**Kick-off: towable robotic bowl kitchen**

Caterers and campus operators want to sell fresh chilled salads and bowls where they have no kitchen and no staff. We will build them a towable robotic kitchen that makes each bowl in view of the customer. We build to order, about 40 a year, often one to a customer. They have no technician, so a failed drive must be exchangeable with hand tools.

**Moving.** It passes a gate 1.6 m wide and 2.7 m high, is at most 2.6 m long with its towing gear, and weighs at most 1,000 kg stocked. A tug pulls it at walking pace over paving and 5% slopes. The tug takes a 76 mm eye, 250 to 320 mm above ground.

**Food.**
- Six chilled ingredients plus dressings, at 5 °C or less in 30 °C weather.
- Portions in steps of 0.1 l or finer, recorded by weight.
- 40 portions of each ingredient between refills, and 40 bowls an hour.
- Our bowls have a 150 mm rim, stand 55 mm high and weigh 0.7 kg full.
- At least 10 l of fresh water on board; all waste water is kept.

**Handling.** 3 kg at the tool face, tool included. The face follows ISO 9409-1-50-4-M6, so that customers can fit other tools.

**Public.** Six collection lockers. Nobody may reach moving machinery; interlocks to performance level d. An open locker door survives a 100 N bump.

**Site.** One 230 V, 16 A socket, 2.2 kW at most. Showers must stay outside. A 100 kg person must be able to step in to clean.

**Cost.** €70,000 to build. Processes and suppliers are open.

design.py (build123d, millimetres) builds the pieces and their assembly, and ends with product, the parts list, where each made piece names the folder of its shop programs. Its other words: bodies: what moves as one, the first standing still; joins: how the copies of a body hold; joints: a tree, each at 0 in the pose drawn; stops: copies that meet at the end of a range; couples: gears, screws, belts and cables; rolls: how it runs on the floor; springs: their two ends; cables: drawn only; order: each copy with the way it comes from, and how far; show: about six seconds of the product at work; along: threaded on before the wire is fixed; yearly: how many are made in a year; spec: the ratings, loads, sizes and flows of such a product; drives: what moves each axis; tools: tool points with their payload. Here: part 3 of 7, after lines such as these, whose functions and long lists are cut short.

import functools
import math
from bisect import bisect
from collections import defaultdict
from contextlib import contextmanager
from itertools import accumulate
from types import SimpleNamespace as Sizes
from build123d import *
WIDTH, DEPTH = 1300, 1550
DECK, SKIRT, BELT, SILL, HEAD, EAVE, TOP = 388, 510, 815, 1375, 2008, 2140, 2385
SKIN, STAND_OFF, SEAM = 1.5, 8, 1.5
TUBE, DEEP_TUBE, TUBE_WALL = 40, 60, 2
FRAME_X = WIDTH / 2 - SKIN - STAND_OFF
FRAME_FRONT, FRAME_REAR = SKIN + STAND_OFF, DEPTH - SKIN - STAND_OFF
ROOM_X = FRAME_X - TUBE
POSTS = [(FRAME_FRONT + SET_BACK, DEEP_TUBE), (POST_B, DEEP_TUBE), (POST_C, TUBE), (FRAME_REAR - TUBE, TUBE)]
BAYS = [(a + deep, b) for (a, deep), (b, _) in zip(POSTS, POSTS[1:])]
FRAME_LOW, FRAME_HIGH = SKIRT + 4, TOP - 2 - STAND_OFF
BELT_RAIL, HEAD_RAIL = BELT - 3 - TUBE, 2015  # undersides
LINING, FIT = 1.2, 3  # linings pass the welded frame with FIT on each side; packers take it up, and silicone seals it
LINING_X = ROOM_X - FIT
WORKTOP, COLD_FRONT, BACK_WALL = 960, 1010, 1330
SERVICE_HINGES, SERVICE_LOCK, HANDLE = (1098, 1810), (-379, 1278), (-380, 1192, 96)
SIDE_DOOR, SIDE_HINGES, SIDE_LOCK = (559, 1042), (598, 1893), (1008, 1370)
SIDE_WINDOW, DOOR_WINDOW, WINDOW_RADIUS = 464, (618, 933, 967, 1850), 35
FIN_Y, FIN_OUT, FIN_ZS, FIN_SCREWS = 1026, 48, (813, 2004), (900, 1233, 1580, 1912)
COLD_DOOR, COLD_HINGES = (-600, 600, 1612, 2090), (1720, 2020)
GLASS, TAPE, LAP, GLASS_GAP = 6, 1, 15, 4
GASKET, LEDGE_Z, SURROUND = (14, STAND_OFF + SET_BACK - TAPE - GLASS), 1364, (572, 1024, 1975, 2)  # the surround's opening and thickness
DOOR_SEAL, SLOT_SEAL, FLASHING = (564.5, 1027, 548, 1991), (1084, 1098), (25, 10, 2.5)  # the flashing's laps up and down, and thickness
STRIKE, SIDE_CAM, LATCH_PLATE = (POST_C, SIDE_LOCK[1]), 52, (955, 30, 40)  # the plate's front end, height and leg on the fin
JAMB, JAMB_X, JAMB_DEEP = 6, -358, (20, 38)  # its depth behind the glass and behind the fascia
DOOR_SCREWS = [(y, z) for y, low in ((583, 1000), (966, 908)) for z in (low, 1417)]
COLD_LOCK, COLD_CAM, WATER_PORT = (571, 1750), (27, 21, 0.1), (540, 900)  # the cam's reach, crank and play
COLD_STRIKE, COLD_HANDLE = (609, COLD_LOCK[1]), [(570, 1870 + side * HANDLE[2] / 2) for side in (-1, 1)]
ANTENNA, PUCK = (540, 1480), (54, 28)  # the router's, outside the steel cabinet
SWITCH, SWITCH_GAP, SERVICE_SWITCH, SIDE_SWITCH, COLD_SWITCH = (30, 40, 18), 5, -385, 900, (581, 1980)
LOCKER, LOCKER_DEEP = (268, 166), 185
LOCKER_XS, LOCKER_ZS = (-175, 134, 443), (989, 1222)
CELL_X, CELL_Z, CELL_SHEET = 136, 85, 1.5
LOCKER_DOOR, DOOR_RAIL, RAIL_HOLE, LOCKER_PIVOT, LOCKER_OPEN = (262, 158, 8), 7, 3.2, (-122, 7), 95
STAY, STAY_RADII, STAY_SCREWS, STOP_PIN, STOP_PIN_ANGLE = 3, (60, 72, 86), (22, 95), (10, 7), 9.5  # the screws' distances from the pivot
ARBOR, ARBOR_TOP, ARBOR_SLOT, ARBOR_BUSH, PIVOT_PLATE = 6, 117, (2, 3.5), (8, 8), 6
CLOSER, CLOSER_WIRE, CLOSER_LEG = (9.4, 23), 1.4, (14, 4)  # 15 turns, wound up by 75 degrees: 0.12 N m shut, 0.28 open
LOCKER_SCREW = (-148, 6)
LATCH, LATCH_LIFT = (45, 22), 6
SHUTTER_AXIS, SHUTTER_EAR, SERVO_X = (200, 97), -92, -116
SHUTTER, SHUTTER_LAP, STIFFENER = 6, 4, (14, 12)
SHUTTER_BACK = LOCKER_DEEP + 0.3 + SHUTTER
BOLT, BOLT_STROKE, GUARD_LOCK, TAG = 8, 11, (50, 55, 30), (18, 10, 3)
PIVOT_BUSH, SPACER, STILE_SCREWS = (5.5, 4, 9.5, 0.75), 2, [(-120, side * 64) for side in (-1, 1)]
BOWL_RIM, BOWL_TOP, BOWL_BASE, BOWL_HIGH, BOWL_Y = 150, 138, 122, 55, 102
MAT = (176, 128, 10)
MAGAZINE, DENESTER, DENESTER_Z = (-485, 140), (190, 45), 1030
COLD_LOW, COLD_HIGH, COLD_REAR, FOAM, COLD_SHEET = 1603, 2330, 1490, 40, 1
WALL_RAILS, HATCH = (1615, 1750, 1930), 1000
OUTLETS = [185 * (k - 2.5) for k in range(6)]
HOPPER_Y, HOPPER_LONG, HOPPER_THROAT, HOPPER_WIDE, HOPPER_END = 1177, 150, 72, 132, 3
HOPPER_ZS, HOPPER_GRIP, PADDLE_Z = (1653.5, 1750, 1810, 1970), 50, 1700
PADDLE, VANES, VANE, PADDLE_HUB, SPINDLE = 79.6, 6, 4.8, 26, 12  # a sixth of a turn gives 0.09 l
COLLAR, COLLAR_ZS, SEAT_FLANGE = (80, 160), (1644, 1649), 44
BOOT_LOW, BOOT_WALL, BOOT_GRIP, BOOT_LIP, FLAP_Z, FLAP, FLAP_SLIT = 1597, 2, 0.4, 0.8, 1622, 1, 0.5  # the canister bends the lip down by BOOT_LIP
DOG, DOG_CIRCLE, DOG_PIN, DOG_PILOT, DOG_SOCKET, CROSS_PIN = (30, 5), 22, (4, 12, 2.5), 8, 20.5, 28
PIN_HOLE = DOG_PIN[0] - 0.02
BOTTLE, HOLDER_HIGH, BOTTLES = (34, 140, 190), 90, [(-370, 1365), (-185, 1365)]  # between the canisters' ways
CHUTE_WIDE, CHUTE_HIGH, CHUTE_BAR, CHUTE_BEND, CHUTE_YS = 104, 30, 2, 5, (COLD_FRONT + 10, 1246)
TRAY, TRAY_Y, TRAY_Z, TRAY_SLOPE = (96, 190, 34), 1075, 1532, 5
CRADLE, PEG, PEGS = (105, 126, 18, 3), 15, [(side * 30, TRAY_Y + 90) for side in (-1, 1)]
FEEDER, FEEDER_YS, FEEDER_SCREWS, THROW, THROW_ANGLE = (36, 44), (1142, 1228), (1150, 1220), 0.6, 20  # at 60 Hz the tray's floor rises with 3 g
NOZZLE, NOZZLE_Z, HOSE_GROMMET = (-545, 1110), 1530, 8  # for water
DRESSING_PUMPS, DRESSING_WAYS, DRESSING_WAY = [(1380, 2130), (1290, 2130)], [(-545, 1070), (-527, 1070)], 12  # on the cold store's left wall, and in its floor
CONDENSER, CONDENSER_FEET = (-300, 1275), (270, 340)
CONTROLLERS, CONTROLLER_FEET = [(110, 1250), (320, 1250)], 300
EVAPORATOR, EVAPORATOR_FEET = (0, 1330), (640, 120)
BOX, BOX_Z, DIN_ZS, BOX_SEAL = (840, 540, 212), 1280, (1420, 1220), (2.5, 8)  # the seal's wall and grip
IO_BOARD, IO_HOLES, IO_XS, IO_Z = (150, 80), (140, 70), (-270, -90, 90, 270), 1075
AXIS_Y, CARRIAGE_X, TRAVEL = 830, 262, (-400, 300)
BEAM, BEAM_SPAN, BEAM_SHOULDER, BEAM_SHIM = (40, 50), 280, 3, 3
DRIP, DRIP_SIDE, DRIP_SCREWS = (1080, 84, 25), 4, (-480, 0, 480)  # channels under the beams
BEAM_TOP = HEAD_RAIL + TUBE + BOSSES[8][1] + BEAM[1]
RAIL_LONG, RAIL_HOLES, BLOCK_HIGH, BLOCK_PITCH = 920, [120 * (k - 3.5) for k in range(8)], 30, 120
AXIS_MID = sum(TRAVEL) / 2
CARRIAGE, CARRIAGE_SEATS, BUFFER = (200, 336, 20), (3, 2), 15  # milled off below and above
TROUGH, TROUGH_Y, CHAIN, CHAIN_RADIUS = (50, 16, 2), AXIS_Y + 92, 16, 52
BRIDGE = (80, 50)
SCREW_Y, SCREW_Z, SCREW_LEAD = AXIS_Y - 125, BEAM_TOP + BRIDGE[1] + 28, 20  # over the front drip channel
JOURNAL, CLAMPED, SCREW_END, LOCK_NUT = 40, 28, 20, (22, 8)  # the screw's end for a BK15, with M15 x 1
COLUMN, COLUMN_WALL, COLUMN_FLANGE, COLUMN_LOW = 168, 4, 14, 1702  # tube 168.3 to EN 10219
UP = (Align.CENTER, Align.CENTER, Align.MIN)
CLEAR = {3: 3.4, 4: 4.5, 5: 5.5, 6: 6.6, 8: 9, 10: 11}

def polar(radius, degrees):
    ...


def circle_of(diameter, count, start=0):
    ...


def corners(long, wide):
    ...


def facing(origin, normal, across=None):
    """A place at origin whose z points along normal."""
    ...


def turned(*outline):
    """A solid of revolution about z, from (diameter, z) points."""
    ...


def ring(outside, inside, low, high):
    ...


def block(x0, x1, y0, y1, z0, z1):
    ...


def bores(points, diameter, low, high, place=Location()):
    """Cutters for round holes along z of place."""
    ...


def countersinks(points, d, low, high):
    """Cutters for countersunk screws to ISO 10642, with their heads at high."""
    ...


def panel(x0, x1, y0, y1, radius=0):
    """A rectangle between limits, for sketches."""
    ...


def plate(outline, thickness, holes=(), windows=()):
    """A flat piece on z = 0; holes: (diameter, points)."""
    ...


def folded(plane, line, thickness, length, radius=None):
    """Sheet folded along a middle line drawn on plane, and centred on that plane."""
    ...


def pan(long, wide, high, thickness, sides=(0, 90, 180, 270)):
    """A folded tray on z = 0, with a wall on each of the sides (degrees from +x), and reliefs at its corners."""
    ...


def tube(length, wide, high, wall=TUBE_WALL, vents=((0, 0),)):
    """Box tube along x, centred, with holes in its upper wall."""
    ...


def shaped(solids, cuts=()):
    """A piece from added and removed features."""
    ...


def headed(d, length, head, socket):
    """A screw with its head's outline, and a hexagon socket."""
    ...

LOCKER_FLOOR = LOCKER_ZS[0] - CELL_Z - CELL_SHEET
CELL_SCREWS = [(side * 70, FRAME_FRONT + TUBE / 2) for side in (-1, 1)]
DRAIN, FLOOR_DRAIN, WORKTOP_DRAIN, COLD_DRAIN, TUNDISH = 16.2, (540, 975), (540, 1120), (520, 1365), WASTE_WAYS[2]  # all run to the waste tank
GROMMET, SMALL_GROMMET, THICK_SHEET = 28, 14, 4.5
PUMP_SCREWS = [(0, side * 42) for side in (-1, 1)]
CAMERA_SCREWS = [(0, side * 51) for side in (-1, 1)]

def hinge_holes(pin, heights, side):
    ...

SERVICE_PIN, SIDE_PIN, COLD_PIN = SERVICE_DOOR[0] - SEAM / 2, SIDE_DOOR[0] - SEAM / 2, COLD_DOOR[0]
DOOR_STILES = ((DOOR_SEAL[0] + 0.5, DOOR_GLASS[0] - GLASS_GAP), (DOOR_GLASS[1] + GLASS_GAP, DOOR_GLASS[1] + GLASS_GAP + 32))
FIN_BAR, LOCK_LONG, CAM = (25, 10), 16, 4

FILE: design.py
def make_door_jamb():
    """Stops the service door along its whole edge; its tabs bear on the rails, and the cam swings through its notch."""
    face, cam = SKIN + GLASS, SERVICE_LOCK[1]
    slim, deep = [face + depth for depth in JAMB_DEEP]
    outline = [(SKIN, LOCKER_FLOOR - 32), (FRAME_FRONT, LOCKER_FLOOR - 32), (FRAME_FRONT, LOCKER_FLOOR + 2), (deep, LOCKER_FLOOR + 2), (deep, SILL - 25), (slim, SILL), (slim, HEAD_RAIL - 3), (POSTS[0][0], HEAD_RAIL - 3),
               (POSTS[0][0], HEAD_RAIL + 32), (SKIN, HEAD_RAIL + 32), (SKIN, HEAD + 1), (face, HEAD - 1), (face, cam + 50), (26, cam + 50), (26, cam - 16), (face, cam - 16), (face, LOCKER_FLOOR + 7), (SKIN, LOCKER_FLOOR - 2)]
    return plate(Face(Wire.make_polygon(outline)), JAMB)


def make_service_door_seal():
    face, deep, top, cam = SKIN + GLASS, 26, HEAD_RAIL - LINING, SERVICE_LOCK[1]
    cuts = [block(10 - ROOM_X, JAMB_X - 6, face, deep, LOCKER_FLOOR + 18, top - 16), block(JAMB_X - 6, JAMB_X, face, deep, cam - 16, cam + 50), block(MAGAZINE[0] - 86, MAGAZINE[0] + 86, FRAME_FRONT + 9, deep, LOCKER_FLOOR, LOCKER_FLOOR + 18)]
    return shaped([block(-ROOM_X, JAMB_X, face, deep, LOCKER_FLOOR, top)], cuts + [block(-ROOM_X, 10 - ROOM_X, face, face + STAND_OFF + 1, z - 21, z + 21) for z in SERVICE_HINGES])


def make_door_surround():
    """Welded between the posts and the head rail: the side door's stop, its strike, and the land of its seal. Its edges reach into the tubes' round corners."""
    (front, rear, top, thick), more = SURROUND, 0.5
    return plate(panel(BAYS[1][0] - more, BAYS[1][1] + more, FRAME_LOW + TUBE, HEAD_RAIL + more), thick, windows=[panel(front, rear, 0, top, 10)])


def make_side_door_seal():
    return plate(panel(SIDE_PIN, SIDE_DOOR[1] - 2, DOOR_SEAL[2] - 12, HEAD - 4), STAND_OFF, windows=[panel(*DOOR_SEAL)])


def make_door_seam_seal():
    return block(*SIDE_DOOR, BELT - SEAM, BELT, 0, 1)


def make_latch_plate():
    """Keeps keys off the paint, round the side door's lock and up the fin."""
    (front, high, leg), middle = LATCH_PLATE, SKIN + LINING / 2
    sheet = Pos(0, SIDE_LOCK[1]) * folded(Plane.XZ, [(front, middle), (FIN_Y - LINING / 2, middle), (FIN_Y - LINING / 2, leg)], LINING, high)
    return shaped([sheet], bores([SIDE_LOCK], 23, 0, 5))


def make_handle():
    half = HANDLE[2] / 2
    with BuildPart() as handle:
        with BuildLine(Plane.YZ):
            FilletPolyline((-half, 0), (-half, 24), (half, 24), (half, 0), radius=10)
        with BuildSketch():
            with Locations((0, -half)):
                Circle(5)
        sweep()
        add(bores([(0, -half), (0, half)], 4, 0, 10), mode=Mode.SUBTRACT)
    return handle.part


def make_side_door_leaf():
    holes = [(7, DOOR_SCREWS), (CLEAR[4], hinge_holes(SIDE_PIN, SIDE_HINGES[1:], 1)), (19.2, [SIDE_LOCK])]
    return plate(panel(*SIDE_DOOR, BELT, HEAD - 3), SKIN, holes, [panel(*DOOR_WINDOW, WINDOW_RADIUS)])

def make_side_door_skirt():
    return plate(panel(*SIDE_DOOR, SKIRT, BELT - SEAM), SKIN, [(CLEAR[4], hinge_holes(SIDE_PIN, SIDE_HINGES[:1], 1))])


def make_door_stile(k):
    holes = [(6, DOOR_SCREWS[2 * k:2 * k + 2])] + ([] if k else [(4, hinge_holes(SIDE_PIN, SIDE_HINGES, 1))])
    return plate(panel(*DOOR_STILES[k], DOOR_SEAL[2] + 4, DOOR_SEAL[3] - 3), STAND_OFF, holes)


def make_pull_bar():
    return plate(panel(0, FIN_BAR[0], BELT + 10, HEAD - 10), FIN_BAR[1], [(4, [(14, z) for z in FIN_SCREWS])])


def make_pull_fin():
    with BuildPart() as fin:
        with BuildSketch() as outline:
            add(panel(0.3, FIN_OUT, *FIN_ZS))
            fillet(outline.vertices().group_by(Axis.X)[-1].sort_by(Axis.Y)[0], 15)
            with Locations(*[(14, z) for z in FIN_SCREWS]):
                Circle(CLEAR[4] / 2, mode=Mode.SUBTRACT)
        extrude(amount=2)
    return fin.part


COLD_PLUG = (-556, 556, 1625, 2070)


def make_cold_door():
    x0, x1, z0, z1 = COLD_DOOR
    return plate(panel(x0 + 1, x1 - 2.5, z0 + 2, z1 - 2, 8), SKIN, [(CLEAR[4], hinge_holes(COLD_PIN, COLD_HINGES, 1)), (CLEAR[4], COLD_HANDLE), (19.2, [COLD_LOCK])])


def make_cold_door_core():
    return block(*COLD_PLUG, COLD_REAR + 10 + SKIN - DEPTH, 0)


def make_cold_door_gasket():
    x0, x1, z0, z1 = COLD_PLUG
    return plate(panel(x0 + 1, x1 - 1, z0 + 5, z1 - 5, 12), 12, windows=[panel(x0 + 19, x1 - 19, z0 + 23, z1 - 23, 4)])


# ================================================================ lockers; origin at the middle of the opening, on the fascia's face
LOCKER_RISE = LOCKER_ZS[1] - LOCKER_ZS[0]
WALL_ZS = (-CELL_Z - CELL_SHEET, LOCKER_RISE + CELL_Z + CELL_SHEET)
STILE = (92, 14)
LATCH_SCREWS = [(LATCH[0] + x, LATCH[1] + 24) for x in (-14, 14)]
SERVO_SCREWS = [(SERVO_X + x, LOCKER_DEEP - 8) for x in (-11, 11)]
HORN_SCREWS = [(0, -5), (0, 5)]
LOCKER_WAY, ROOF_WAY, LOCKER_LIGHT, BOWL_SENSOR = 120, (-20, 140), (-10, 100), (10, 140)
BOLT_Y, GUARD_SCREWS, SWITCH_WAY = SHUTTER_BACK + CELL_SHEET + 0.3 + BOLT / 2, [(side * 17, LOCKER_DEEP - 11) for side in (-1, 1)], (LATCH[0], LATCH[1] + 42)
DOOR_TOP, ROOF_TOP = LOCKER_DOOR[1] / 2, CELL_Z + CELL_SHEET
STOP_PIN_CIRCLE = sum(STAY_RADII[1:])
STOP_PIN_AT = polar(STOP_PIN_CIRCLE / 2, STOP_PIN_ANGLE)  # from the pivot, as are the stay, the shoe, the pivot plate and the closer
HOOK_ANGLE = STOP_PIN_ANGLE + LOCKER_OPEN + math.degrees(math.asin(STOP_PIN[0] / STOP_PIN_CIRCLE))
STAY_HOLES, HINGE_END = [(x, 0) for x in STAY_SCREWS], -LOCKER_DOOR[0] / 2 - LOCKER_PIVOT[0]


def make_locker_left_wall():
    x, y = -CELL_X - CELL_SHEET / 2, SKIN + CELL_SHEET / 2
    wall = Pos(0, 0, sum(WALL_ZS) / 2) * folded(Plane.XY, [(LOCKER_SCREW[0] - 10, y), (x, y), (x, LOCKER_DEEP)], CELL_SHEET, WALL_ZS[1] - WALL_ZS[0])
    ways = bores([(LOCKER_WAY, CELL_Z + 30)], SMALL_GROMMET, -CELL_X - 3, -CELL_X + 1, Location(Plane.YZ))
    ways += [block(-CELL_X - 3, -CELL_X + 1, STAY_RADII[0] + 2, STAY_RADII[2] + 9, z + DOOR_TOP - 1.5, z + DOOR_TOP + STAY + 1) for z in (0, LOCKER_RISE)]  # the stays' hooks swing through these
    return shaped([wall], bores([(LOCKER_SCREW[0], LOCKER_SCREW[1] + z) for z in (0, LOCKER_RISE)], 7, -4, 0, Location(Plane.XZ)) + ways)


def make_locker_right_wall():
    x, y, (axis_y, axis_z) = CELL_X + CELL_SHEET / 2, STILE[1] + CELL_SHEET / 2, SHUTTER_AXIS
    wall = Pos(0, 0, sum(WALL_ZS) / 2) * folded(Plane.XY, [(STILE[0], y), (x, y), (x, LOCKER_DEEP)], CELL_SHEET, WALL_ZS[1] - WALL_ZS[0])
    ears = [block(CELL_X, CELL_X + CELL_SHEET, LOCKER_DEEP - 15, axis_y + 9, z + axis_z - 30, z + axis_z + 9) for z in (0, LOCKER_RISE)]
    side = Location(Plane.YZ)
    return shaped([wall, *ears], bores([(axis_y, axis_z + z) for z in (0, LOCKER_RISE)], 4.2, CELL_X - 1, CELL_X + 3, side) + bores([(LOCKER_WAY, CELL_Z + 30)], SMALL_GROMMET, CELL_X - 1, CELL_X + 3, side))


def cell_plate(holes):
    notches = [panel(STILE[0] - 1, CELL_X + 1, 0, STILE[1] + 4), panel(-CELL_X - 1, -CELL_X + 3, 0, 6)]
    return plate(panel(-CELL_X, CELL_X, SKIN + 0.3, LOCKER_DEEP), CELL_SHEET, holes, notches)


def make_locker_floor():
    return cell_plate([(PIVOT_BUSH[0], [LOCKER_PIVOT]), (5.2, CELL_SCREWS), (CLEAR[4], GUARD_SCREWS)])


def make_locker_roof():
    pin = (LOCKER_PIVOT[0] + STOP_PIN_AT[0], LOCKER_PIVOT[1] + STOP_PIN_AT[1])
    return cell_plate([(ARBOR_BUSH[0] + 0.2, [LOCKER_PIVOT]), (CLEAR[4], [pin]), (8, [LATCH, SWITCH_WAY]), (SMALL_GROMMET, [ROOF_WAY]), (CLEAR[3], LATCH_SCREWS + SERVO_SCREWS)])


def make_locker_mat():
    return plate(panel(-MAT[0] / 2, MAT[0] / 2, BOWL_Y - MAT[1] / 2, BOWL_Y + MAT[1] / 2, 10), MAT[2])


def make_locker_door():
    """Four screws hold it between its stay and its shoe; without them it slides out to the front."""
    long, high, thick = LOCKER_DOOR
    frame = plate(panel(-long / 2, long / 2, -high / 2, high / 2, 6), thick, windows=[panel(21 - long / 2, long / 2 - 6, DOOR_RAIL - high / 2, high / 2 - DOOR_RAIL, 4)])
    screws = [facing((LOCKER_PIVOT[0] + x, side * high / 2, thick / 2), (0, side, 0)) * ring(RAIL_HOLE, 0, -DOOR_RAIL, 0) for side in (-1, 1) for x in STAY_SCREWS]
    return shaped([frame], screws + countersinks(STILE_SCREWS, 3, 0, thick))


def make_locker_pane():
    long, high, _ = LOCKER_DOOR
    return plate(panel(5 - long / 2, long / 2 - 1, 1 - high / 2, high / 2 - 1, 4), 3, [(CLEAR[3], STILE_SCREWS)])


def make_latch_keeper():
    x, y = LATCH
    with BuildPart() as keeper:
        with BuildSketch(Plane.YZ.offset(x)):
            Polygon((STILE[1], 62), (y + 15, 62), (y + 15, 74), (y + 6, 79), (STILE[1], 79), align=None)
        extrude(amount=18, both=True)
        add(bores([LATCH], 8, 62, 79), mode=Mode.SUBTRACT)
    return keeper.part


def make_door_pull():
    """The white tab on the door's upper edge, with a lip for a finger."""
    face, rail = LOCKER_PIVOT[1] - LOCKER_DOOR[2] / 2, DOOR_TOP - DOOR_RAIL
    with BuildPart() as pull:
        with BuildSketch(Plane.YZ.offset(LATCH[0])):
            Polygon((face + LOCKER_DOOR[2], 62), (face + LOCKER_DOOR[2], rail), (face, rail), (face, DOOR_TOP), (-14, DOOR_TOP), (-14, 68), (-11, 68), (-11, DOOR_TOP - 3), (0, DOOR_TOP - 3), (0, 62), align=None)
        extrude(amount=18, both=True)
    return pull.part


def make_door_stay():
    """A quadrant on the door's upper edge, under the locker's roof; its hook meets the stop pin before the door meets the fascia."""
    (inner, rim, tip), half, end, back = STAY_RADII, LOCKER_DOOR[2] / 2, STAY_SCREWS[1] + 7, HOOK_ANGLE + 6
    start, root = math.degrees(math.asin((half + 2) / rim)), math.degrees(math.acos(HINGE_END / inner))
    with BuildPart() as stay:
        with BuildSketch():
            with BuildLine():
                Polyline(polar(inner, root), (HINGE_END, -half), (end, -half), (end, half + 2), polar(rim, start))
                for radius, first, last in ((rim, start, HOOK_ANGLE), (tip, HOOK_ANGLE, back), (inner, back, root)):
                    ThreePointArc(polar(radius, first), polar(radius, (first + last) / 2), polar(radius, last))
                Line(polar(rim, HOOK_ANGLE), polar(tip, HOOK_ANGLE))
                Line(polar(tip, back), polar(inner, back))
            make_face()
        extrude(amount=STAY, dir=(0, 0, 1))
        add(bores([(0, 0)], ARBOR + 0.1, 0, STAY) + bores(STAY_HOLES, 3, 0, STAY), mode=Mode.SUBTRACT)
    return stay.part


def make_door_arbor():
    """Plug-welded in the stay; the closer's tang lies in its slot."""
    (wide, deep), top = ARBOR_SLOT, ARBOR_TOP - DOOR_TOP
    return shaped([ring(ARBOR, 0, 0, top)], [block(-ARBOR, ARBOR, -wide / 2, wide / 2, top - deep, top)])


def make_door_shoe():
    half = LOCKER_DOOR[2] / 2
    return plate(panel(HINGE_END, STAY_SCREWS[1] + 7, -half, half, 1), STAY, [(PIN_HOLE, [(0, 0)]), (3, STAY_HOLES)])


def make_door_spacer():
    return ring(8, 4.2, 0, SPACER)


def make_pivot_plate():
    """On the locker's roof, it takes the stop's force from the pin back to the arbor."""
    x, y = STOP_PIN_AT
    return plate(panel(-12, x + 8, SKIN + 0.3 - LOCKER_PIVOT[1], y + 8, 2), PIVOT_PLATE, [(ARBOR_BUSH[0], [(0, 0)]), (4, [STOP_PIN_AT]), (2, [CLOSER_LEG])])


def make_arbor_bush():
    outside, long = ARBOR_BUSH
    return turned((ARBOR + 0.05, 0), (outside + 0.02, 0), (outside + 0.02, 0.4 - long), (outside - 0.4, -long), (ARBOR + 0.05, -long))


def make_stop_pin():
    wide, high = STOP_PIN
    return turned((0, -7), (4, -7), (4, 0), (wide, 0), (wide, high - 1), (wide - 2, high), (0, high))


CLOSER_TANG = (CLOSER[0] / 2 - CLOSER_WIRE, (ARBOR_SLOT[0] - CLOSER_WIRE) / 2, CLOSER[1] - CLOSER_WIRE / 2)  # its tip


def make_door_closer():
    (outside, high), (x, y), wire, (tip, aside, top) = CLOSER, CLOSER_LEG, CLOSER_WIRE, CLOSER_TANG
    leg = [block(0, x + wire / 2, y - wire / 2 + 0.1, y + wire / 2 - 0.1, 0, wire), *bores([CLOSER_LEG], wire, -4, wire / 2)]
    return shaped([ring(outside, outside - 2 * wire, 0, high), *leg, facing((0, aside, top - 0.1), (1, 0, 0)) * ring(wire, 0, -tip - wire / 2, tip - 0.3)])


def make_latch_body():
    x, y = LATCH
    return shaped([block(x - 20, x + 20, y - 11, y + 31, 0, 30)], bores([LATCH], 6.1, 0, 30) + bores([LATCH], 10.1, 8, 12 + LATCH_LIFT) + bores(LATCH_SCREWS, 3, 0, 7))


def make_latch_bolt():
    return turned((0, -11.5), (3, -11.5), (6, -10), (6, 8), (10, 8), (10, 12), (6, 12), (6, 22), (0, 22))


def make_servo_case():
    (y, z), low = SHUTTER_AXIS, CELL_Z + CELL_SHEET
    case = block(SERVO_X - 19, SERVO_X + 19, y - 30, y + 10, low, 2 * z - low)
    return shaped([case], bores(SERVO_SCREWS, 3, low, low + 7) + [facing((SERVO_X + 19, y, z), (1, 0, 0)) * ring(6.06, 0, -8, 0)])


def make_servo_horn():
    """Along z, from the carrier's ear."""
    gap = SHUTTER_EAR - SERVO_X - 19
    return shaped([turned((0, 0), (15, 0), (15, 0.2 - gap), (6, 0.2 - gap), (6, -gap - 7.9), (0, -gap - 7.9))], bores(HORN_SCREWS, 3, -gap, 0))


def make_shutter_carrier():
    """About the shutter's axis."""
    left, right, web = SHUTTER_EAR + CELL_SHEET / 2, CELL_X - 1 - CELL_SHEET / 2, SHUTTER_BACK + CELL_SHEET / 2 - SHUTTER_AXIS[0]
    carrier = Pos(0, 0, -12) * folded(Plane.XY, [(left, 8), (left, web), (right, web), (right, 8)], CELL_SHEET, 44)
    side = Location(Plane.YZ)
    return shaped([carrier], bores(HORN_SCREWS, CLEAR[3], left - 2, left + 2, side) + bores([(0, 0)], 3.1, right - 2, right + 2, side))


def make_shutter():
    """It laps the walls' edges, so that it cannot come toward the customer."""
    with BuildPart() as shutter:
        with BuildSketch() as outline:
            add([panel(5 - CELL_X, CELL_X - 5, 0, CELL_Z - 1), panel(-CELL_X - SHUTTER_LAP, CELL_X + SHUTTER_LAP, 1 - CELL_Z, 60)])
            fillet(outline.vertices(), 4)
        extrude(amount=SHUTTER)
    return shutter.part


def make_shutter_stiffener():
    """An angle along the shutter's lower edge; the lock's bolt stands behind it."""
    (high, deep), low, middle = STIFFENER, 1 - CELL_Z, SHUTTER_BACK + CELL_SHEET / 2
    return folded(Plane.YZ, [(middle, low), (middle, low + high - CELL_SHEET / 2), (SHUTTER_BACK + deep, low + high - CELL_SHEET / 2)], CELL_SHEET, 2 * CELL_X)


def make_guard_lock():
    """Under the locker's floor; it reads the tag on the shutter, and the place of its own bolt."""
    wide, long, high = GUARD_LOCK
    back = BOLT_Y + BOLT
    return shaped([block(-wide / 2, wide / 2, back - long, back, -high, 0)], bores([(0, BOLT_Y)], BOLT + 0.1, 2 - high, 0) + bores([(0, BOLT_Y)], 12.1, -12 - BOLT_STROKE, -8) + bores(GUARD_SCREWS, 4, -9, 0))


def make_guard_bolt():
    """Thrown by its spring."""
    return turned((0, BOLT_STROKE), (BOLT - 2, BOLT_STROKE), (BOLT, BOLT_STROKE - 1), (BOLT, -8), (12, -8), (12, -12), (BOLT, -12), (BOLT, -16), (0, -16))


def make_safety_tag():
    long, wide, thick = TAG
    return block(-long / 2, long / 2, -wide / 2, wide / 2, 0, thick)


def make_locker_switch():
    """Under the locker's roof, which its lead passes in a nipple."""
    x, y = SWITCH_WAY
    return shaped([block(x - 10, x + 10, y - 21, y + 7, -23, 0), *bores([SWITCH_WAY], 7, 0, 6)])


def make_shoulder_screw():
    return shaped([headed(3, 9, [(7, 0), (7, 3)], 2.5), ring(4, 0, -2.6, 0)])


def make_light_bar(long):
    return block(-long / 2, long / 2, -6, 6, 0, 6)


def make_door_switch():
    wide, high, thick = SWITCH
    return plate(panel(-wide / 2, wide / 2, -high / 2, high / 2, 1), thick)


def make_sensor():
    return block(-16, 16, -6, 6, 0, 10)


# ================================================================ cold cabinet and dispensers
COLD_X = LINING_X - COLD_SHEET
INNER_X, INNER_YS, INNER_ZS = COLD_X - FOAM, (COLD_FRONT + COLD_SHEET + FOAM, COLD_REAR - FOAM), (COLD_LOW + COLD_SHEET + FOAM, COLD_HIGH - FOAM)
HOPPER_FOOT = INNER_ZS[0] + COLD_SHEET
COLD_WAY = (370, 1400)  # a sleeve for the leads and refrigerant pipes, sealed with putty
PADDLE_MOTOR_SCREWS, MOTOR_BRACKET = corners(36, 36), (70, 85, 3)
HOPPER_FRONT, HOPPER_BACK = [HOPPER_Y + side * (HOPPER_LONG / 2 + HOPPER_END) for side in (-1, 1)]
PADDLE_MOTOR_Y, STOP_SCREWS = HOPPER_FRONT - 11 - MOTOR_BRACKET[2], [(x + 30, HOPPER_BACK + 12.5) for x in OUTLETS]


BOOT = (COLLAR[0] - 2 * TUBE_WALL, COLLAR[1] - 2 * TUBE_WALL)


def outlet_cuts(outlet=BOOT, radius=TUBE_WALL):
    (wide, long), low, high = outlet, COLD_LOW - 1, HOPPER_FOOT + 1
    outlets = [Pos(x, HOPPER_Y, low) * plate(panel(-wide / 2 - 0.2, wide / 2 + 0.2, -long / 2 - 0.2, long / 2 + 0.2, radius), high - low) for x in OUTLETS]
    return outlets + bores([COLD_WAY], 40, low, high) + bores(DRESSING_WAYS, DRESSING_WAY, low, high) + bores([COLD_DRAIN], DRAIN, low, high)


def make_outlet_collar():
    """Keeps the floor's water out of the outlet, and guides the canister. It ends at the liner, so that no metal crosses the insulation."""
    return tube(COLLAR_ZS[1] - COLLAR_ZS[0], *COLLAR, vents=())


BOOT_BORE, BOOT_TOP = (BOOT[0] - 2 * BOOT_WALL, BOOT[1] - 2 * BOOT_WALL), COLLAR_ZS[1] + 1.5


def prism(size, radius, low, high):
    wide, long = size
    return Pos(0, 0, low) * plate(panel(-wide / 2, wide / 2, -long / 2, long / 2, radius), high - low)


def make_outlet_boot():
    """Lines the outlet, and pulls out to be washed. The canister seats on its lip; two flaps, which a portion pushes open, keep the room's air off the cold wheel."""
    (wide, long), top = BOOT_BORE, HOPPER_ZS[0] + BOOT_LIP
    body = [prism([size + BOOT_GRIP for size in BOOT], TUBE_WALL, BOOT_LOW, COLLAR_ZS[1]), prism(COLLAR, 4, COLLAR_ZS[1], BOOT_TOP), prism((COLLAR[0] - 1, long + 2), 3, BOOT_TOP, top)]
    room = [prism(BOOT_BORE, 0, BOOT_LOW, FLAP_Z), prism(BOOT_BORE, 0, FLAP_Z + FLAP, BOOT_TOP), prism((COLLAR[0] - 3, long), 2, BOOT_TOP, top)]
    slits = [block(-FLAP_SLIT / 2, FLAP_SLIT / 2, -long / 2, long / 2, FLAP_Z, FLAP_Z + FLAP)] + [block(-wide / 2, wide / 2, side * long / 2, side * (long / 2 - FLAP_SLIT), FLAP_Z, FLAP_Z + FLAP) for side in (-1, 1)]
    return shaped(body, room + slits)


def cold_sheet(half, front, rear, low, high, *outlet):
    middle = COLD_SHEET / 2
    return shaped([folded(Plane.YZ, [(front + middle, high), (front + middle, low + middle), (rear, low + middle)], COLD_SHEET, 2 * half)], outlet_cuts(*outlet))


def make_cold_shell():
    return cold_sheet(COLD_X, COLD_FRONT, COLD_REAR, COLD_LOW, COLD_HIGH)


def make_cold_liner():
    return cold_sheet(INNER_X - COLD_SHEET, *INNER_YS, INNER_ZS[0], INNER_ZS[1] - COLD_SHEET, COLLAR, 2 * TUBE_WALL)


def make_cold_side():
    return plate(panel(COLD_FRONT, COLD_REAR, COLD_LOW, COLD_HIGH), COLD_SHEET)


def make_liner_side():
    return plate(panel(*INNER_YS, INNER_ZS[0], INNER_ZS[1] - COLD_SHEET), COLD_SHEET)


def make_liner_roof():
    return plate(panel(-INNER_X, INNER_X, *INNER_YS), COLD_SHEET)


def make_floor_insulation():
    return shaped([block(-COLD_X, COLD_X, COLD_FRONT + 3, INNER_YS[1], COLD_LOW + COLD_SHEET, INNER_ZS[0])], outlet_cuts())


def make_front_insulation():
    return block(-COLD_X, COLD_X, COLD_FRONT + COLD_SHEET, INNER_YS[0], INNER_ZS[0], COLD_HIGH)


def make_side_insulation():
    return block(0, FOAM, *INNER_YS, INNER_ZS[0], COLD_HIGH)


def make_roof_insulation():
    return block(-INNER_X, INNER_X, *INNER_YS, INNER_ZS[1], COLD_HIGH)


def make_rear_insulation():
    x0, x1, z0, z1 = COLD_PLUG
    return shaped([block(-COLD_X, COLD_X, INNER_YS[1], COLD_REAR, COLD_LOW + COLD_SHEET, COLD_HIGH)], [block(x0 + 20, x1 - 20, INNER_YS[1], COLD_REAR, z0 + 25, z1 - 25)])


def make_wall_rail():
    return plate(panel(-590, 590, -10, 10), STAND_OFF, [(5, [(x, 0) for x in OUTLETS])])


def make_rail_strip():
    return plate(panel(-590, 590, -12, 12), SKIN, [(CLEAR[5], [(x, 0) for x in OUTLETS])])


def make_hatch():
    return plate(panel(-HATCH / 2, HATCH / 2, WALL_RAILS[1] - 12, WALL_RAILS[2] + 12, 3), SKIN, [(CLEAR[5], [(x, z) for x in OUTLETS for z in WALL_RAILS[1:]])])


def make_chute():
    x, (front, rear) = (CHUTE_WIDE - CHUTE_BAR) / 2, CHUTE_YS
    return folded(Plane.XY, [(-x, rear), (-x, front), (x, front), (x, rear)], CHUTE_BAR, CHUTE_HIGH, CHUTE_BEND - CHUTE_BAR / 2)


def make_nozzle_bracket():
    (x, y), top, foot = NOZZLE, COLD_LOW - 1, NOZZLE_Z + 1
    return shaped([Pos(x, 0) * folded(Plane.YZ, [(y + 15, top), (y - 20, top), (y - 20, foot), (y + 12, foot)], 2, 24)], bores([NOZZLE], HOSE_GROMMET, foot - 2, foot + 2))


def make_hopper_side():
    """It bulges round the wheel over one vane's pitch, so that a vane always closes the throat; its flange seats on the boot's lip."""
    low, knee, hip, top = HOPPER_ZS
    throat, wide = HOPPER_THROAT / 2 + 0.5, HOPPER_WIDE / 2 + 0.5
    rise = throat * math.tan(math.pi / VANES)
    bulge = [(throat, PADDLE_Z - rise), (math.hypot(throat, rise), PADDLE_Z), (throat, PADDLE_Z + rise)]
    return folded(Plane.XZ, [(SEAT_FLANGE, low + 0.5), (throat, low + 0.5), *bulge, (throat, knee), (wide, hip), (wide, top)], 1, HOPPER_LONG)


def hopper_end(hole):
    """Its feet straddle the collar; a hand goes through its top."""
    low, knee, hip, top = HOPPER_ZS
    foot, wide = COLLAR[0] / 2 + 0.5, HOPPER_WIDE / 2 + 4
    half = [(foot, low), (foot, HOPPER_FOOT), (55, HOPPER_FOOT), (55, knee), (wide, hip - 10), (wide, top + HOPPER_GRIP - 10), (wide - 10, top + HOPPER_GRIP)]
    return plate(Face(Wire.make_polygon(half + [(-x, z) for x, z in reversed(half)])), HOPPER_END, [(hole, [(0, PADDLE_Z)])], [panel(-48, 48, top + 8, top + 36, 12)])


def make_hopper_front():
    return hopper_end(14.5)


def make_hopper_back():
    return hopper_end(12)


PADDLE_LONG, PADDLE_DRAFT = HOPPER_LONG - 0.4, 0.5


def make_paddle_wheel():
    """Soft vanes that run close to the throat's walls, and bend round a hard piece or a finger."""
    half = PADDLE_LONG / 2
    lean = half * math.tan(math.radians(PADDLE_DRAFT))
    with BuildPart() as vane:
        for z, less in ((-half, lean), (0, 0), (half, lean)):
            tip, root, lip = PADDLE / 2 - less, VANE / 2 - less, VANE / 3 - less
            with BuildSketch(Plane.XY.offset(z)):
                Polygon((0, -root), (tip - VANE, -root), (tip, -lip), (tip, lip), (tip - VANE, root), (0, root), align=None)
        loft(ruled=True)
    with BuildPart() as wheel:
        add(turned((0, -half), (PADDLE_HUB - 2 * lean, -half), (PADDLE_HUB, 0), (PADDLE_HUB - 2 * lean, half), (0, half)))
        with PolarLocations(0, VANES, start_angle=30):
            add(vane.part)
        with BuildSketch():
            RegularPolygon(SPINDLE / 2 - 0.02, 6, major_radius=False)
        extrude(amount=half, both=True, mode=Mode.SUBTRACT)
    return wheel.part


DOG_AT = PADDLE_MOTOR_Y - HOPPER_Y + 0.3  # the back of its flange, along the spindle
SPINDLE_ZS = (DOG_AT - 5, DOG_AT + DOG[1] + 0.3, HOPPER_LONG / 2 - 0.2, HOPPER_LONG / 2 + 8)  # tip, both shoulders, end of the journal
CROSS_PIN_Z, DOG_SHANK = SPINDLE_ZS[1] + 3, DOG_SOCKET + 0.3
DOG_PINS = circle_of(DOG_CIRCLE, 2, 90 - math.degrees(math.asin(2 * DOG_PIN[0] / DOG_CIRCLE)))  # against the cross pin, as when they drive


def make_paddle_spindle():
    """Pulls out of the wheel by its cross pin, once the canister is off its motor."""
    tip, root, shoulder, end = SPINDLE_ZS
    with BuildPart() as spindle:
        with BuildSketch(Plane.XY.offset(tip)):
            RegularPolygon(SPINDLE / 2, 6, major_radius=False)
        extrude(amount=end - tip)
        add(turned((0, tip), (3, tip), (DOG_PILOT - 0.1, tip + 3), (DOG_PILOT - 0.1, root), (14, root), (14, shoulder), (9.98, shoulder), (9.98, end - 1), (8, end), (0, end)), mode=Mode.INTERSECT)
        add(facing((0, 0, CROSS_PIN_Z), (0, 1, 0)) * ring(PIN_HOLE, 0, -SPINDLE, SPINDLE), mode=Mode.SUBTRACT)
    return spindle.part


def make_drive_dog():
    """Stays in the motor. The spindle's cross pin drops in anywhere between its two pins, or their points turn it aside, so a canister goes on at any angle."""
    wide, thick = DOG
    with BuildPart() as dog:
        Cylinder(wide / 2, thick, align=UP)
        with BuildSketch():
            RegularPolygon(SPINDLE / 2, 6, major_radius=False)
        extrude(amount=-DOG_SHANK)
        add([turned((0, -DOG_SHANK), (DOG_PILOT, -DOG_SHANK), (DOG_PILOT, thick - 1), (DOG_PILOT + 2, thick), (0, thick)), *bores(DOG_PINS, PIN_HOLE, 0, thick)], mode=Mode.SUBTRACT)
    return dog.part


def make_locating_pin():
    d, long, point = DOG_PIN
    return turned((0, 0), (d - 0.6, 0), (d, 0.6), (d, long - point), (0.3, long), (0, long))


def make_motor_bracket():
    """Stands on the liner's floor, against its front."""
    (wide, high, thick), front = MOTOR_BRACKET, INNER_YS[0] + COLD_SHEET
    x, y = (wide - thick) / 2, PADDLE_MOTOR_Y + thick / 2
    bracket = Pos(0, 0, HOPPER_FOOT + high / 2) * folded(Plane.XY, [(-x, front + 1.5), (-x, y), (x, y), (x, front + 1.5)], thick, high)
    face = facing((0, PADDLE_MOTOR_Y, PADDLE_Z), (0, 1, 0))
    return shaped([bracket], bores([(0, 0)], DOG[0] + 2, 0, thick, face) + bores(PADDLE_MOTOR_SCREWS, CLEAR[4], 0, thick, face))


def make_thumb_screw():
    """Its head stands behind the canister."""
    return turned((0, -6), (5, -6), (6, -5.5), (6, 0), (12, 0), (12, 10), (24, 10), (24, 15), (0, 15))


def make_paddle_motor():
    """On its mounting face, with the motor standing up along y."""
    body = [plate(panel(-26, 26, -26, 40, 6), 32).moved(Pos(0, 0, -32)), facing((0, 40, -16), (0, 1, 0)) * ring(31, 0, 0, 85)]
    return shaped(body, [ring(20.06, 0, -28, 0), *bores(PADDLE_MOTOR_SCREWS, 4, -8, 0)])


def make_paddle_motor_shaft():
    with BuildPart() as shaft:
        add(ring(20, 0, -27.9, -0.1))
        with BuildSketch():
            RegularPolygon(SPINDLE / 2 + 0.04, 6, major_radius=False)
        extrude(amount=-DOG_SOCKET, mode=Mode.SUBTRACT)
    return shaft.part


LOAD_CELL_YS = (TRAY_Y + TRAY[1] - 26, TRAY_Y + TRAY[1] - 11, BACK_WALL - 36, BACK_WALL - 21)
SCALE_Z = TRAY_Z - CRADLE[3] - FEEDER[1] - 17
SLOPED = Pos(0, TRAY_Y, TRAY_Z) * Rot(TRAY_SLOPE, 0, 0) * Pos(0, -TRAY_Y, -TRAY_Z)  # the scales fall toward the trays' lips


def make_tray():
    """Lifts off its cradle to be washed."""
    wide, long, high = TRAY
    return shaped([Pos(0, TRAY_Y + long / 2) * pan(wide, long, high, 1, (0, 90, 180))])


def make_tray_peg():
    return plate(Circle(PEG / 2), CRADLE[3])


def make_tray_cradle():
    wide, long, high, thick = CRADLE
    cradle = Pos(0, TRAY_Y + TRAY[1] - long / 2) * pan(wide, long, high, thick, (0, 180))
    return shaped([cradle], bores(PEGS, PEG + 0.5, 0, thick) + countersinks([(0, y) for y in FEEDER_SCREWS], 4, 0, thick))


def make_tray_magnet():
    return ring(20, 0, 0, 3)


def make_load_cell():
    a, b, c, d = LOAD_CELL_YS
    window = facing((0, (b + c) / 2, 8.5), (1, 0, 0)) * ring(10, 0, -7, 7)
    return shaped([block(-6.5, 6.5, a - 6, d + 6, 2, 15), block(-6.5, 6.5, a - 6, b + 6, 15, 17), block(-6.5, 6.5, c - 6, d + 6, 0, 2)], [window, *bores([(0, y) for y in LOAD_CELL_YS], 4, 0, 17)])


ARMATURE = Pos(0, sum(FEEDER_YS) / 2, -25) * Rot(-THROW_ANGLE, 0, 0)  # under the feeder's top; it throws along its own -y


def make_feeder_base():
    """A sole with four rubber pads, the coil in its counterweight, and two leaf springs that lean back, so that each stroke throws the food up and toward the lip."""
    (wide, high), (front, rear) = FEEDER, FEEDER_YS
    x, ends = wide / 2, (front + 10, rear - 16)
    sole = [block(-x, x, front, LOAD_CELL_YS[1] + 7, -high, 4 - high), *bores([(side * 11, y) for side in (-1, 1) for y in (ends[0] + 6, ends[1] - 6)], 10, 4 - high, 8 - high)]
    leaves = [Pos(0, y, 10 - high) * Rot(-THROW_ANGLE, 0, 0) * block(3 - x, x - 3, -0.75, 0.75, 0, 24.5) for y in ends]
    room = [ARMATURE * block(-10.05, 10.05, -12 - THROW, 12 + THROW, -4.05, 4.05), ARMATURE * block(-5.05, 5.05, -6, 6, 0, 20)]
    return shaped([*sole, block(-x, x, ends[0] - 1, ends[1] + 1, 8 - high, -14), *leaves], room + bores([(0, y) for y in LOAD_CELL_YS[:2]], CLEAR[4], -high, 4 - high))


def make_feeder_top():
    x = FEEDER[0] / 2
    return shaped([block(-x, x, *FEEDER_YS, -10, 0), ARMATURE * block(-10, 10, -12, 12, -4, 4), ARMATURE * block(-5, 5, -5, 5, 0, 22)], bores([(0, y) for y in FEEDER_SCREWS], 4, -10, 0))


def make_scale_rail():
    front, wall = (SLOPED * Pos(0, BACK_WALL - 48, SCALE_Z - 1.5)).position, BACK_WALL - 1.5
    corner = front.Z + (wall - front.Y) * math.tan(math.radians(TRAY_SLOPE))
    rail = folded(Plane.YZ, [(front.Y, front.Z), (wall, corner), (wall, corner - 30)], 3, 1000)
    return shaped([rail], bores([(x, y) for x in OUTLETS for y in LOAD_CELL_YS[2:]], CLEAR[4], SCALE_Z - 4, SCALE_Z + 1, SLOPED))


def make_evaporator():
    fans = [facing((x, -100, -65), (0, -1, 0)) * ring(100, 36, -6, 0) for x in (-150, 150)]
    fins = [block(x - 1.5, x + 1.5, 90, 100, -115, -15) for x in range(-280, 281, 20)]
    return shaped([block(-300, 300, -100, 100, -125, 0), block(-335, 335, -75, 75, -2, 0)], fans + fins + bores(corners(*EVAPORATOR_FEET), CLEAR[6], -2, 0))


def make_condensing_unit():
    """Frame, finned condenser at +y, fan shroud and compressor."""
    with BuildPart() as unit:
        add(plate(panel(-150, 150, -200, 200, 5), 2, [(CLEAR[8], corners(*CONDENSER_FEET))]))
        add(block(-122, 122, 110, 195, 2, 200))
        add([block(x - 2, x + 2, 180, 195, 15, 190) for x in range(-108, 109, 12)], mode=Mode.SUBTRACT)
        add(facing((0, 110, 102), (0, -1, 0)) * turned((0, 0), (186, 0), (186, 40), (180, 40), (180, 8), (80, 8), (80, 80), (0, 80)))
        add(Pos(0, -90) * turned((0, 2), (120, 2), (170, 35), (170, 130), (140, 162), (70, 175), (0, 177)))
    return unit.part


def make_pump(nipples=()):
    """On a wall, z outward; the water pump's lead and rear port pass the wall in nipples."""
    return shaped([plate(panel(-28, 28, -52, 52, 8), 3, [(CLEAR[6], PUMP_SCREWS)]), ring(52, 0, 3, 70), block(-26, 26, -30, 30, 70, 98), *bores([(0, y) for y in nipples], 9, -6, 0)])


def make_dressing_nozzle():
    """Its bill shuts at the foam's lower face, so that all dressing stays cold; it pulls out upward with its hose, to be washed."""
    low = COLD_LOW - HOPPER_FOOT
    return turned((3, 10), (5, 10), (5, 2), (16, 2), (16, 0), (DRESSING_WAY + 0.2, 0), (DRESSING_WAY + 0.2, -2), (DRESSING_WAY - 0.2, -2), (DRESSING_WAY - 0.2, low), (4, low - 8), (1, low - 8), (3, low))


def make_bottle():
    wide, long, high = BOTTLE
    with BuildPart() as bottle:
        Box(wide, long, high, align=UP)
        fillet(bottle.edges().filter_by(Axis.Z), 12)
        add(ring(30, 0, high, high + 20))
        add([block(1.5 - wide / 2, wide / 2 - 1.5, 10 - long / 2, long / 2 - 10, 2, high - 2), ring(8, 0, high - 2, high + 20)], mode=Mode.SUBTRACT)
    return bottle.part


def make_bottle_holder():
    """A strap round the bottle, welded on edge to the liner's floor; its gap lets water out."""
    x, y = (BOTTLE[0] + 3) / 2, (BOTTLE[1] + 3) / 2
    return folded(Plane.XY, [(x, 20 - y), (x, -y), (-x, -y), (-x, y), (x, y), (x, y - 20)], COLD_SHEET, HOLDER_HIGH)


def make_camera():
    return shaped([turned((0, 0), (92, 0), (90, 16), (76, 27), (0, 30)), block(-7, 7, -58, 58, 0, 3), ring(9, 0, -6, 0)], bores(CAMERA_SCREWS, CLEAR[4], 0, 3))


# ================================================================ overhead axis
BRIDGE_XS = (TRAVEL[0] - CARRIAGE[0] / 2 - BUFFER, TRAVEL[1] + CARRIAGE[0] / 2 + BUFFER)
BEAM_YS = (-BEAM_SPAN / 2, BEAM_SPAN / 2)
BEAM_BOLT = FRAME_X - TUBE / 2
CARRIAGE_Z = BEAM_TOP + BLOCK_HIGH
CARRIAGE_LOW = CARRIAGE_Z - CARRIAGE_SEATS[0]
CARRIAGE_TOP = CARRIAGE_LOW + CARRIAGE[2]
SEAT_HIGH = CARRIAGE[2] - sum(CARRIAGE_SEATS)
BLOCK_HOLES, BLOCKS = corners(36, 32), corners(BLOCK_PITCH, BEAM_SPAN)

SCREW_SIDE, UNIT_X = SCREW_Y - AXIS_Y, 14
UNITS = {-1: (20, [(0, -27), (0, 27)]), 1: (27, corners(15, 54))}  # BF15 and BK15, by the end they stand at: length, and screws along and across
NUT_BODY, NUT_BLOCK, NUT_BOLTS, NUT_SCREWS = 39, (30, 80, 60), (-31, 31), [polar(25, a) for a in (30, 150, 210, 330)]
NUT_HIGH = SCREW_Z - CARRIAGE_Z - SEAT_HIGH
BLOCK_EDGE = BEAM_SPAN / 2 - 22
LOWER_SEATS, UPPER_SEATS = (-BLOCK_EDGE, BLOCK_EDGE - 1), (SCREW_SIDE + NUT_BLOCK[1] / 2, BLOCK_EDGE - 1)  # their shoulders; the front ones set the blocks and the nut in line
MOTOR_PLATE, MOTOR_SCREWS, PLATE_SCREWS = 12, circle_of(70, 4, 45), [(side * 22, -55) for side in (-1, 1)]
COUPLING_SCREWS = [(7, 6), (22, 7)]  # along the coupling, and the shaft's radius there
BUFFER_AT, CARRIAGE_WAY, HOSE_WAY = (60, 37), (0, 35), (-78, -72)
CARRIAGE_CLAMPS = corners(176, 100)  # they hold the plate on the mill
TROUGH_Z, TROUGH_XS = BEAM_TOP + BRIDGE[1], (BRIDGE_XS[0] - BRIDGE[0] / 2, BRIDGE_XS[1] + BRIDGE[0] / 2)
HOME = (TRAVEL[1] + CARRIAGE[0] / 2 - 12, TROUGH_Y - 8)  # the switch looks down on the carriage, which passes under it
CHAIN_Z = TROUGH_Z + TROUGH[2] + CHAIN / 2


def make_axis_beam():
    """The rail lies on a milled seat against a shoulder, whose ends space the bridges."""
    wide, low = BEAM[0], BEAM_SHOULDER - BEAM[1]
    rail = bores([(AXIS_MID + x, 0) for x in RAIL_HOLES], 5, -16, 0)
    bridges = bores([(x, 0) for x in TROUGH_XS], 8, -18, 0)
    feet = bores([(-BEAM_BOLT, 0), (BEAM_BOLT, 0)], CLEAR[8], low, 0) + bores([(x, 0) for x in DRIP_SCREWS], 6, low, low + 15)
    return shaped([block(-FRAME_X, FRAME_X, -wide / 2, wide / 2, low, 0), block(*BRIDGE_XS, 10, wide / 2, 0, BEAM_SHOULDER)], rail + bridges + feet)


def make_beam_shim():
    return ring(24, 8.5, 0, BEAM_SHIM)


def make_drip_channel():
    """Catches what the rail and the screw shed; they run in food-grade grease."""
    long, wide, high = DRIP
    half = (wide - LINING) / 2
    return shaped([Pos(0, DRIP_SIDE) * folded(Plane.YZ, [(-half, high), (-half, LINING / 2), (half, LINING / 2), (half, high)], LINING, long)], bores([(x, 0) for x in DRIP_SCREWS], CLEAR[6], 0, LINING))


def bridge(side):
    """Its inner face lies on x = 0."""
    wide, high = BRIDGE
    cuts = bores([(side * wide / 2, y) for y in BEAM_YS], CLEAR[8], 0, high) + bores([(side * UNIT_X + x, SCREW_SIDE + y) for x, y in UNITS[side][1]] + [(side * wide / 2, TROUGH_Y - AXIS_Y)], 6, high - 16, high)
    cuts.append(facing((0, *BUFFER_AT), (-side, 0, 0)) * ring(6, 0, -14, 0))
    if side > 0:
        cuts += [facing((wide, SCREW_SIDE + y, SCREW_Z - BEAM_TOP + z), (1, 0, 0)) * ring(6, 0, -16, 0) for y, z in PLATE_SCREWS]
    return shaped([block(0, side * wide, BEAM_YS[0] - BEAM[0] / 2, BEAM_YS[1] + BEAM[0] / 2, 0, high)], cuts)


def make_drive_bridge():
    return bridge(1)


def make_idle_bridge():
    return bridge(-1)


def make_profile_rail():
    half = RAIL_LONG / 2
    screws = [(x, 0) for x in RAIL_HOLES]
    return shaped([block(-half, half, -10, 10, 0, 17.5)], [block(-half, half, side * 7.3, side * 11, 6, 11) for side in (-1, 1)] + bores(screws, 6, 0, 18) + bores(screws, 9.5, 9, 18))


def make_rail_block():
    track = [block(-40, 40, -10.05, 10.05, 11, 17.55), block(-40, 40, -7.35, 7.35, 6, 11), block(-40, 40, -10.05, 10.05, 0, 6.05)]
    return shaped([block(-38.75, 38.75, -22, 22, 4.6, BLOCK_HIGH)], track + [block(-40, 40, -10.05, 10.05, 10.95, 12)] + bores(BLOCK_HOLES, 5, BLOCK_HIGH - 6, BLOCK_HIGH))


def carriage_blank():
    long, wide, thick = CARRIAGE
    return Pos(0, 0, -CARRIAGE_SEATS[0]) * plate(panel(-long / 2, long / 2, -wide / 2, wide / 2, 8), thick, [(40, [CARRIAGE_WAY])])


BLOCK_SCREWS, NUT_HOLES = [(x + a, y + b) for x, y in BLOCKS for a, b in BLOCK_HOLES], [(0, SCREW_SIDE + y) for y in NUT_BOLTS]


def make_carriage_plate():
    """The seats of the rail blocks and the nut block are milled after welding, and stay bare."""
    long, wide, thick = CARRIAGE
    seats = [block(-long, long, y, math.copysign(wide, y), *zs) for ys, zs in ((LOWER_SEATS, (-thick, 0)), (UPPER_SEATS, (SEAT_HIGH, thick))) for y in ys]
    return shaped([carriage_blank()], seats + bores(BLOCK_SCREWS, CLEAR[5], 0, thick) + bores(NUT_HOLES, 6, -thick, thick) + bores(CARRIAGE_CLAMPS, CLEAR[6], -thick, thick) + bores([HOSE_WAY], 14, -thick, thick))


def make_chain_trough():
    (wide, high, thick), (left, right) = TROUGH, TROUGH_XS
    half = (wide - thick) / 2
    trough = Pos(AXIS_MID, TROUGH_Y) * folded(Plane.YZ, [(-half, high), (-half, thick / 2), (half, thick / 2), (half, high)], thick, right - left + 40)
    return shaped([trough], bores([(x, TROUGH_Y) for x in TROUGH_XS], CLEAR[6], 0, thick) + bores([HOME], 9, 0, thick))


def make_chain_bracket():
    """Stands on the carriage, and holds the chain's moving end over the trough."""
    web, shelf = TROUGH_Y - TROUGH[0] / 2 - 6, CHAIN_Z + 2 * CHAIN_RADIUS - CHAIN / 2 - 1.5
    return folded(Plane.YZ, [(web, CARRIAGE_TOP), (web, shelf), (TROUGH_Y + 15, shelf)], 3, 40)


def make_column():
    return ring(COLUMN, COLUMN - 2 * COLUMN_WALL, COLUMN_LOW, CARRIAGE_LOW)


def make_nut_block():
    """On the screw's axis, z along it and y up."""
    long, wide, high = NUT_BLOCK
    bolts = [facing((x, -NUT_HIGH, -long / 2), (0, 1, 0)) * ring(CLEAR[6], 0, 0, high) for x in NUT_BOLTS]
    return shaped([block(-wide / 2, wide / 2, -NUT_HIGH, high - NUT_HIGH, -long, 0)], [ring(NUT_BODY + 0.05, 0, -long, 0), *bolts, *bores(NUT_SCREWS, 5, -14, 0)])


def make_ball_nut():
    flats = [block(-40, 40, side * 23, side * 40, 0, 10) for side in (-1, 1)]
    return shaped([turned((20.06, -37), (NUT_BODY, -37), (NUT_BODY, 0), (62, 0), (62, 10), (20.06, 10))], flats + bores(NUT_SCREWS, CLEAR[5], 0, 10))


def make_ball_screw():
    a, b = BRIDGE_XS[0] + 0.4, BRIDGE_XS[1]
    return turned((0, a - 22), (15, a - 22), (15, a), (20, a), (20, b), (15, b), (15, b + JOURNAL), (12, b + JOURNAL), (12, b + JOURNAL + SCREW_END), (0, b + JOURNAL + SCREW_END))


def make_bearing_unit(end):
    """On the screw's axis, z along it and y up."""
    long, screws = UNITS[end]
    bolts = [facing((x, -28, z), (0, 1, 0)) * ring(CLEAR[6], 0, 0, 33) for z, x in screws]
    return shaped([block(-35, 35, -28, 5, -long / 2, long / 2), block(-20, 20, 0, 20, -long / 2, long / 2)], [ring(21.1 if end > 0 else 15.04, 0, -14, 14), *([ring(26.1, 0, -9.05, 9.05)] if end > 0 else []), *bolts])


def make_fixed_unit_rings():
    """The inner rings and spacers, which the lock nut clamps against the screw's shoulder."""
    half = CLAMPED / 2
    return turned((15.01, -half), (21, -half), (21, -9), (26, -9), (26, 9), (21, 9), (21, half), (15.01, half))


def make_screw_lock_nut():
    flats, thick = LOCK_NUT
    return plate(panel(-flats / 2, flats / 2, -flats / 2, flats / 2, 4), thick, [(15, [(0, 0)])])


def make_coupling():
    screws = [facing((0, 0, z), (0, 1, 0)) * ring(5, 0, 0, 16) for z, _ in COUPLING_SCREWS]
    return shaped([turned((12, 0), (30, 0), (30, 29), (14, 29), (14, 14.5), (12, 14.5))], screws)


def make_motor_plate():
    return plate(panel(-35, 35, -68, 35, 4), MOTOR_PLATE, [(50.2, [(0, 0)]), (5, MOTOR_SCREWS), (CLEAR[6], PLATE_SCREWS)])


def make_servo_motor():
    with BuildPart() as motor:
        add(plate(panel(-30, 30, -30, 30, 3), 8, [(CLEAR[5], MOTOR_SCREWS)]))
        add(turned((0, -3), (50, -3), (50, 1), (58, 1), (58, 108), (52, 108), (52, 132), (0, 132)))
        add(block(-10, 10, 25, 42, 80, 105))
        add(ring(14.06, 0, -3, 20), mode=Mode.SUBTRACT)
    return motor.part


def make_servo_shaft():
    return ring(14, 0, -30, 19.9)


def make_buffer():
    return turned((0, -10), (6, -10), (6, 0), (20, 0), (20, BUFFER - 2), (16, BUFFER), (0, BUFFER))


def make_home_switch():
    return ring(8, 0, 0, 30)


# ================================================================ electrics
BOX_WAYS = [(x, 75) for x in (-330, 0, 330)]
CHANNELS, BOARD_SUPPLY, BOARD_INPUTS = [(20 * k - 50, -30) for k in range(6)], (-52, 30), (30, 30)  # terminals of an output board
DIN_LONG, EARTH_STUD = 780, (385, -180)
DIN_HOLES = [(DIN_LONG - 30) / 4 * k for k in range(-2, 3)]
DIN_SCREWS = [(x, z - BOX_Z) for z in DIN_ZS for x in DIN_HOLES]
BOARD_BARS = [(x + side * IO_HOLES[0] / 2, IO_Z - BOX_Z) for x in IO_XS for side in (-1, 1)]
# Name: rail, place along it, width, height, depth
MODULES = {"Residual-current breaker": (0, -345, 36, 85, 70), "Supply 48 V": (0, -250, 110, 125, 125), "Supply 24 V": (0, -130, 85, 125, 125), "Safety relay": (0, -35, 90, 100, 112), "Contactor": (0, 40, 45, 78, 86),
           "Servo drive": (0, 200, 50, 160, 125), "Battery backup": (0, 300, 70, 125, 115), "Computer": (1, -290, 60, 130, 110), "Router": (1, -200, 40, 100, 90), "Weighing module": (1, -110, 70, 90, 62),
           "Motion controller": (1, 0, 105, 90, 62), "Cold controller": (1, 120, 70, 90, 62), "Terminal row": (1, 270, 150, 50, 42)}


def make_electrical_box():
    """It reaches to the rear panel's opening, where its cover shuts it; its corners are welded tight."""
    wide, high, deep = BOX
    ways = [facing((x, side * high / 2, z), (0, side, 0)) * ring(GROMMET, 0, -3, 1) for x, z in BOX_WAYS for side in (-1, 1)]
    return shaped([pan(wide, high, deep, LINING)], ways)


def make_box_seal():
    (wide, high, deep), (wall, grip) = BOX, BOX_SEAL
    frame = lambda more, low, top: prism((wide + 2 * more, high + 2 * more), 0, low, top)
    cover = DEPTH + SKIN - BACK_WALL - LINING
    return shaped([frame(wall, deep - grip, cover)], [frame(-LINING - wall, deep - grip, cover), shaped([frame(0, deep - grip, deep)], [frame(-LINING, deep - grip, deep)])])


def make_board_bar():
    return plate(panel(-4, 4, -IO_BOARD[1] / 2, IO_BOARD[1] / 2), STAND_OFF, [(3, [(0, side * IO_HOLES[1] / 2) for side in (-1, 1)])])


def make_earth_lug():
    return shaped([ring(12, 0, 0, 1), block(-3, 3, 0, 12, 0, 1), block(-3, 3, 11, 20, 0, 5)], [ring(6.4, 0, 0, 1)])


def make_din_rail():
    """Top-hat rail 35 x 7.5 to EN 60715."""
    half = DIN_LONG / 2
    return shaped([block(-half, half, -13.5, 13.5, 0, 7.5), block(-half, half, -17.5, 17.5, 6.5, 7.5)], [block(-half, half, -12.5, 12.5, 1, 8)] + bores([(x, 0) for x in DIN_HOLES], CLEAR[6], 0, 1))


def make_module(name):
    _, _, wide, high, deep = MODULES[name]
    half = wide / 2
    steps = [block(-half, half, side * (high / 2 - 12), side * high, deep - 12, deep + 10) for side in (-1, 1)]
    return shaped([block(-half, half, -high / 2, high / 2, 4, deep + 4)], [block(-half, half, -17.5, 17.5, 6.5, 7.5), block(-half, half, -16.8, 16.8, 0, 7.5), *steps])


def make_output_board():
    long, wide = IO_BOARD
    return plate(panel(-long / 2, long / 2, -wide / 2, wide / 2), 1.6, [(3.2, corners(*IO_HOLES))])


def make_arm_controller():
    slots = [block(x - 2, x + 2, -100, 100, 107, 110) for x in range(-70, 71, 14)]
    return shaped([block(-90, 90, -135, 135, 0, 110), block(-40, 40, -162, 162, 0, 2)], slots + bores([(0, side * CONTROLLER_FEET / 2) for side in (-1, 1)], CLEAR[6], 0, 2))


def panel_part(front, neck, long):
    """A part that a nut holds in the rear panel; outlines as (diameter, z) from the panel's outer face."""
    return turned(*front, (neck, 0), (neck, -10), (neck - 2, -10), (neck - 2, -long), (0, -long))


def make_stop_button():
    return panel_part([(0, 34), (30, 33), (40, 28), (40, 22), (22, 20), (22, 8), (30, 8), (30, 0)], 22, 40)


def make_reset_button():
    return panel_part([(0, 10), (22, 10), (22, 8), (30, 8), (30, 0)], 22, 40)


def make_inner_stop_button():
    return shaped([plate(panel(-18, 18, -40, 40, 4), 36), turned((0, 30), (22, 30), (22, 48), (36, 50), (36, 56), (28, 60), (0, 61))])


def make_antenna():
    wide, high = PUCK
    return panel_part([(0, high), (wide - 16, high), (wide - 4, high - 6), (wide, 0)], 22, 18)


def make_isolator():
    return shaped([panel_part([(0, 14), (44, 14), (64, 6), (64, 0)], 22, 45), block(-6, 6, -24, 24, 10, 32)])


def make_water_coupling():
    return panel_part([(0, 22), (17, 22), (17, 6), (30, 6), (30, 0)], 22, 30)
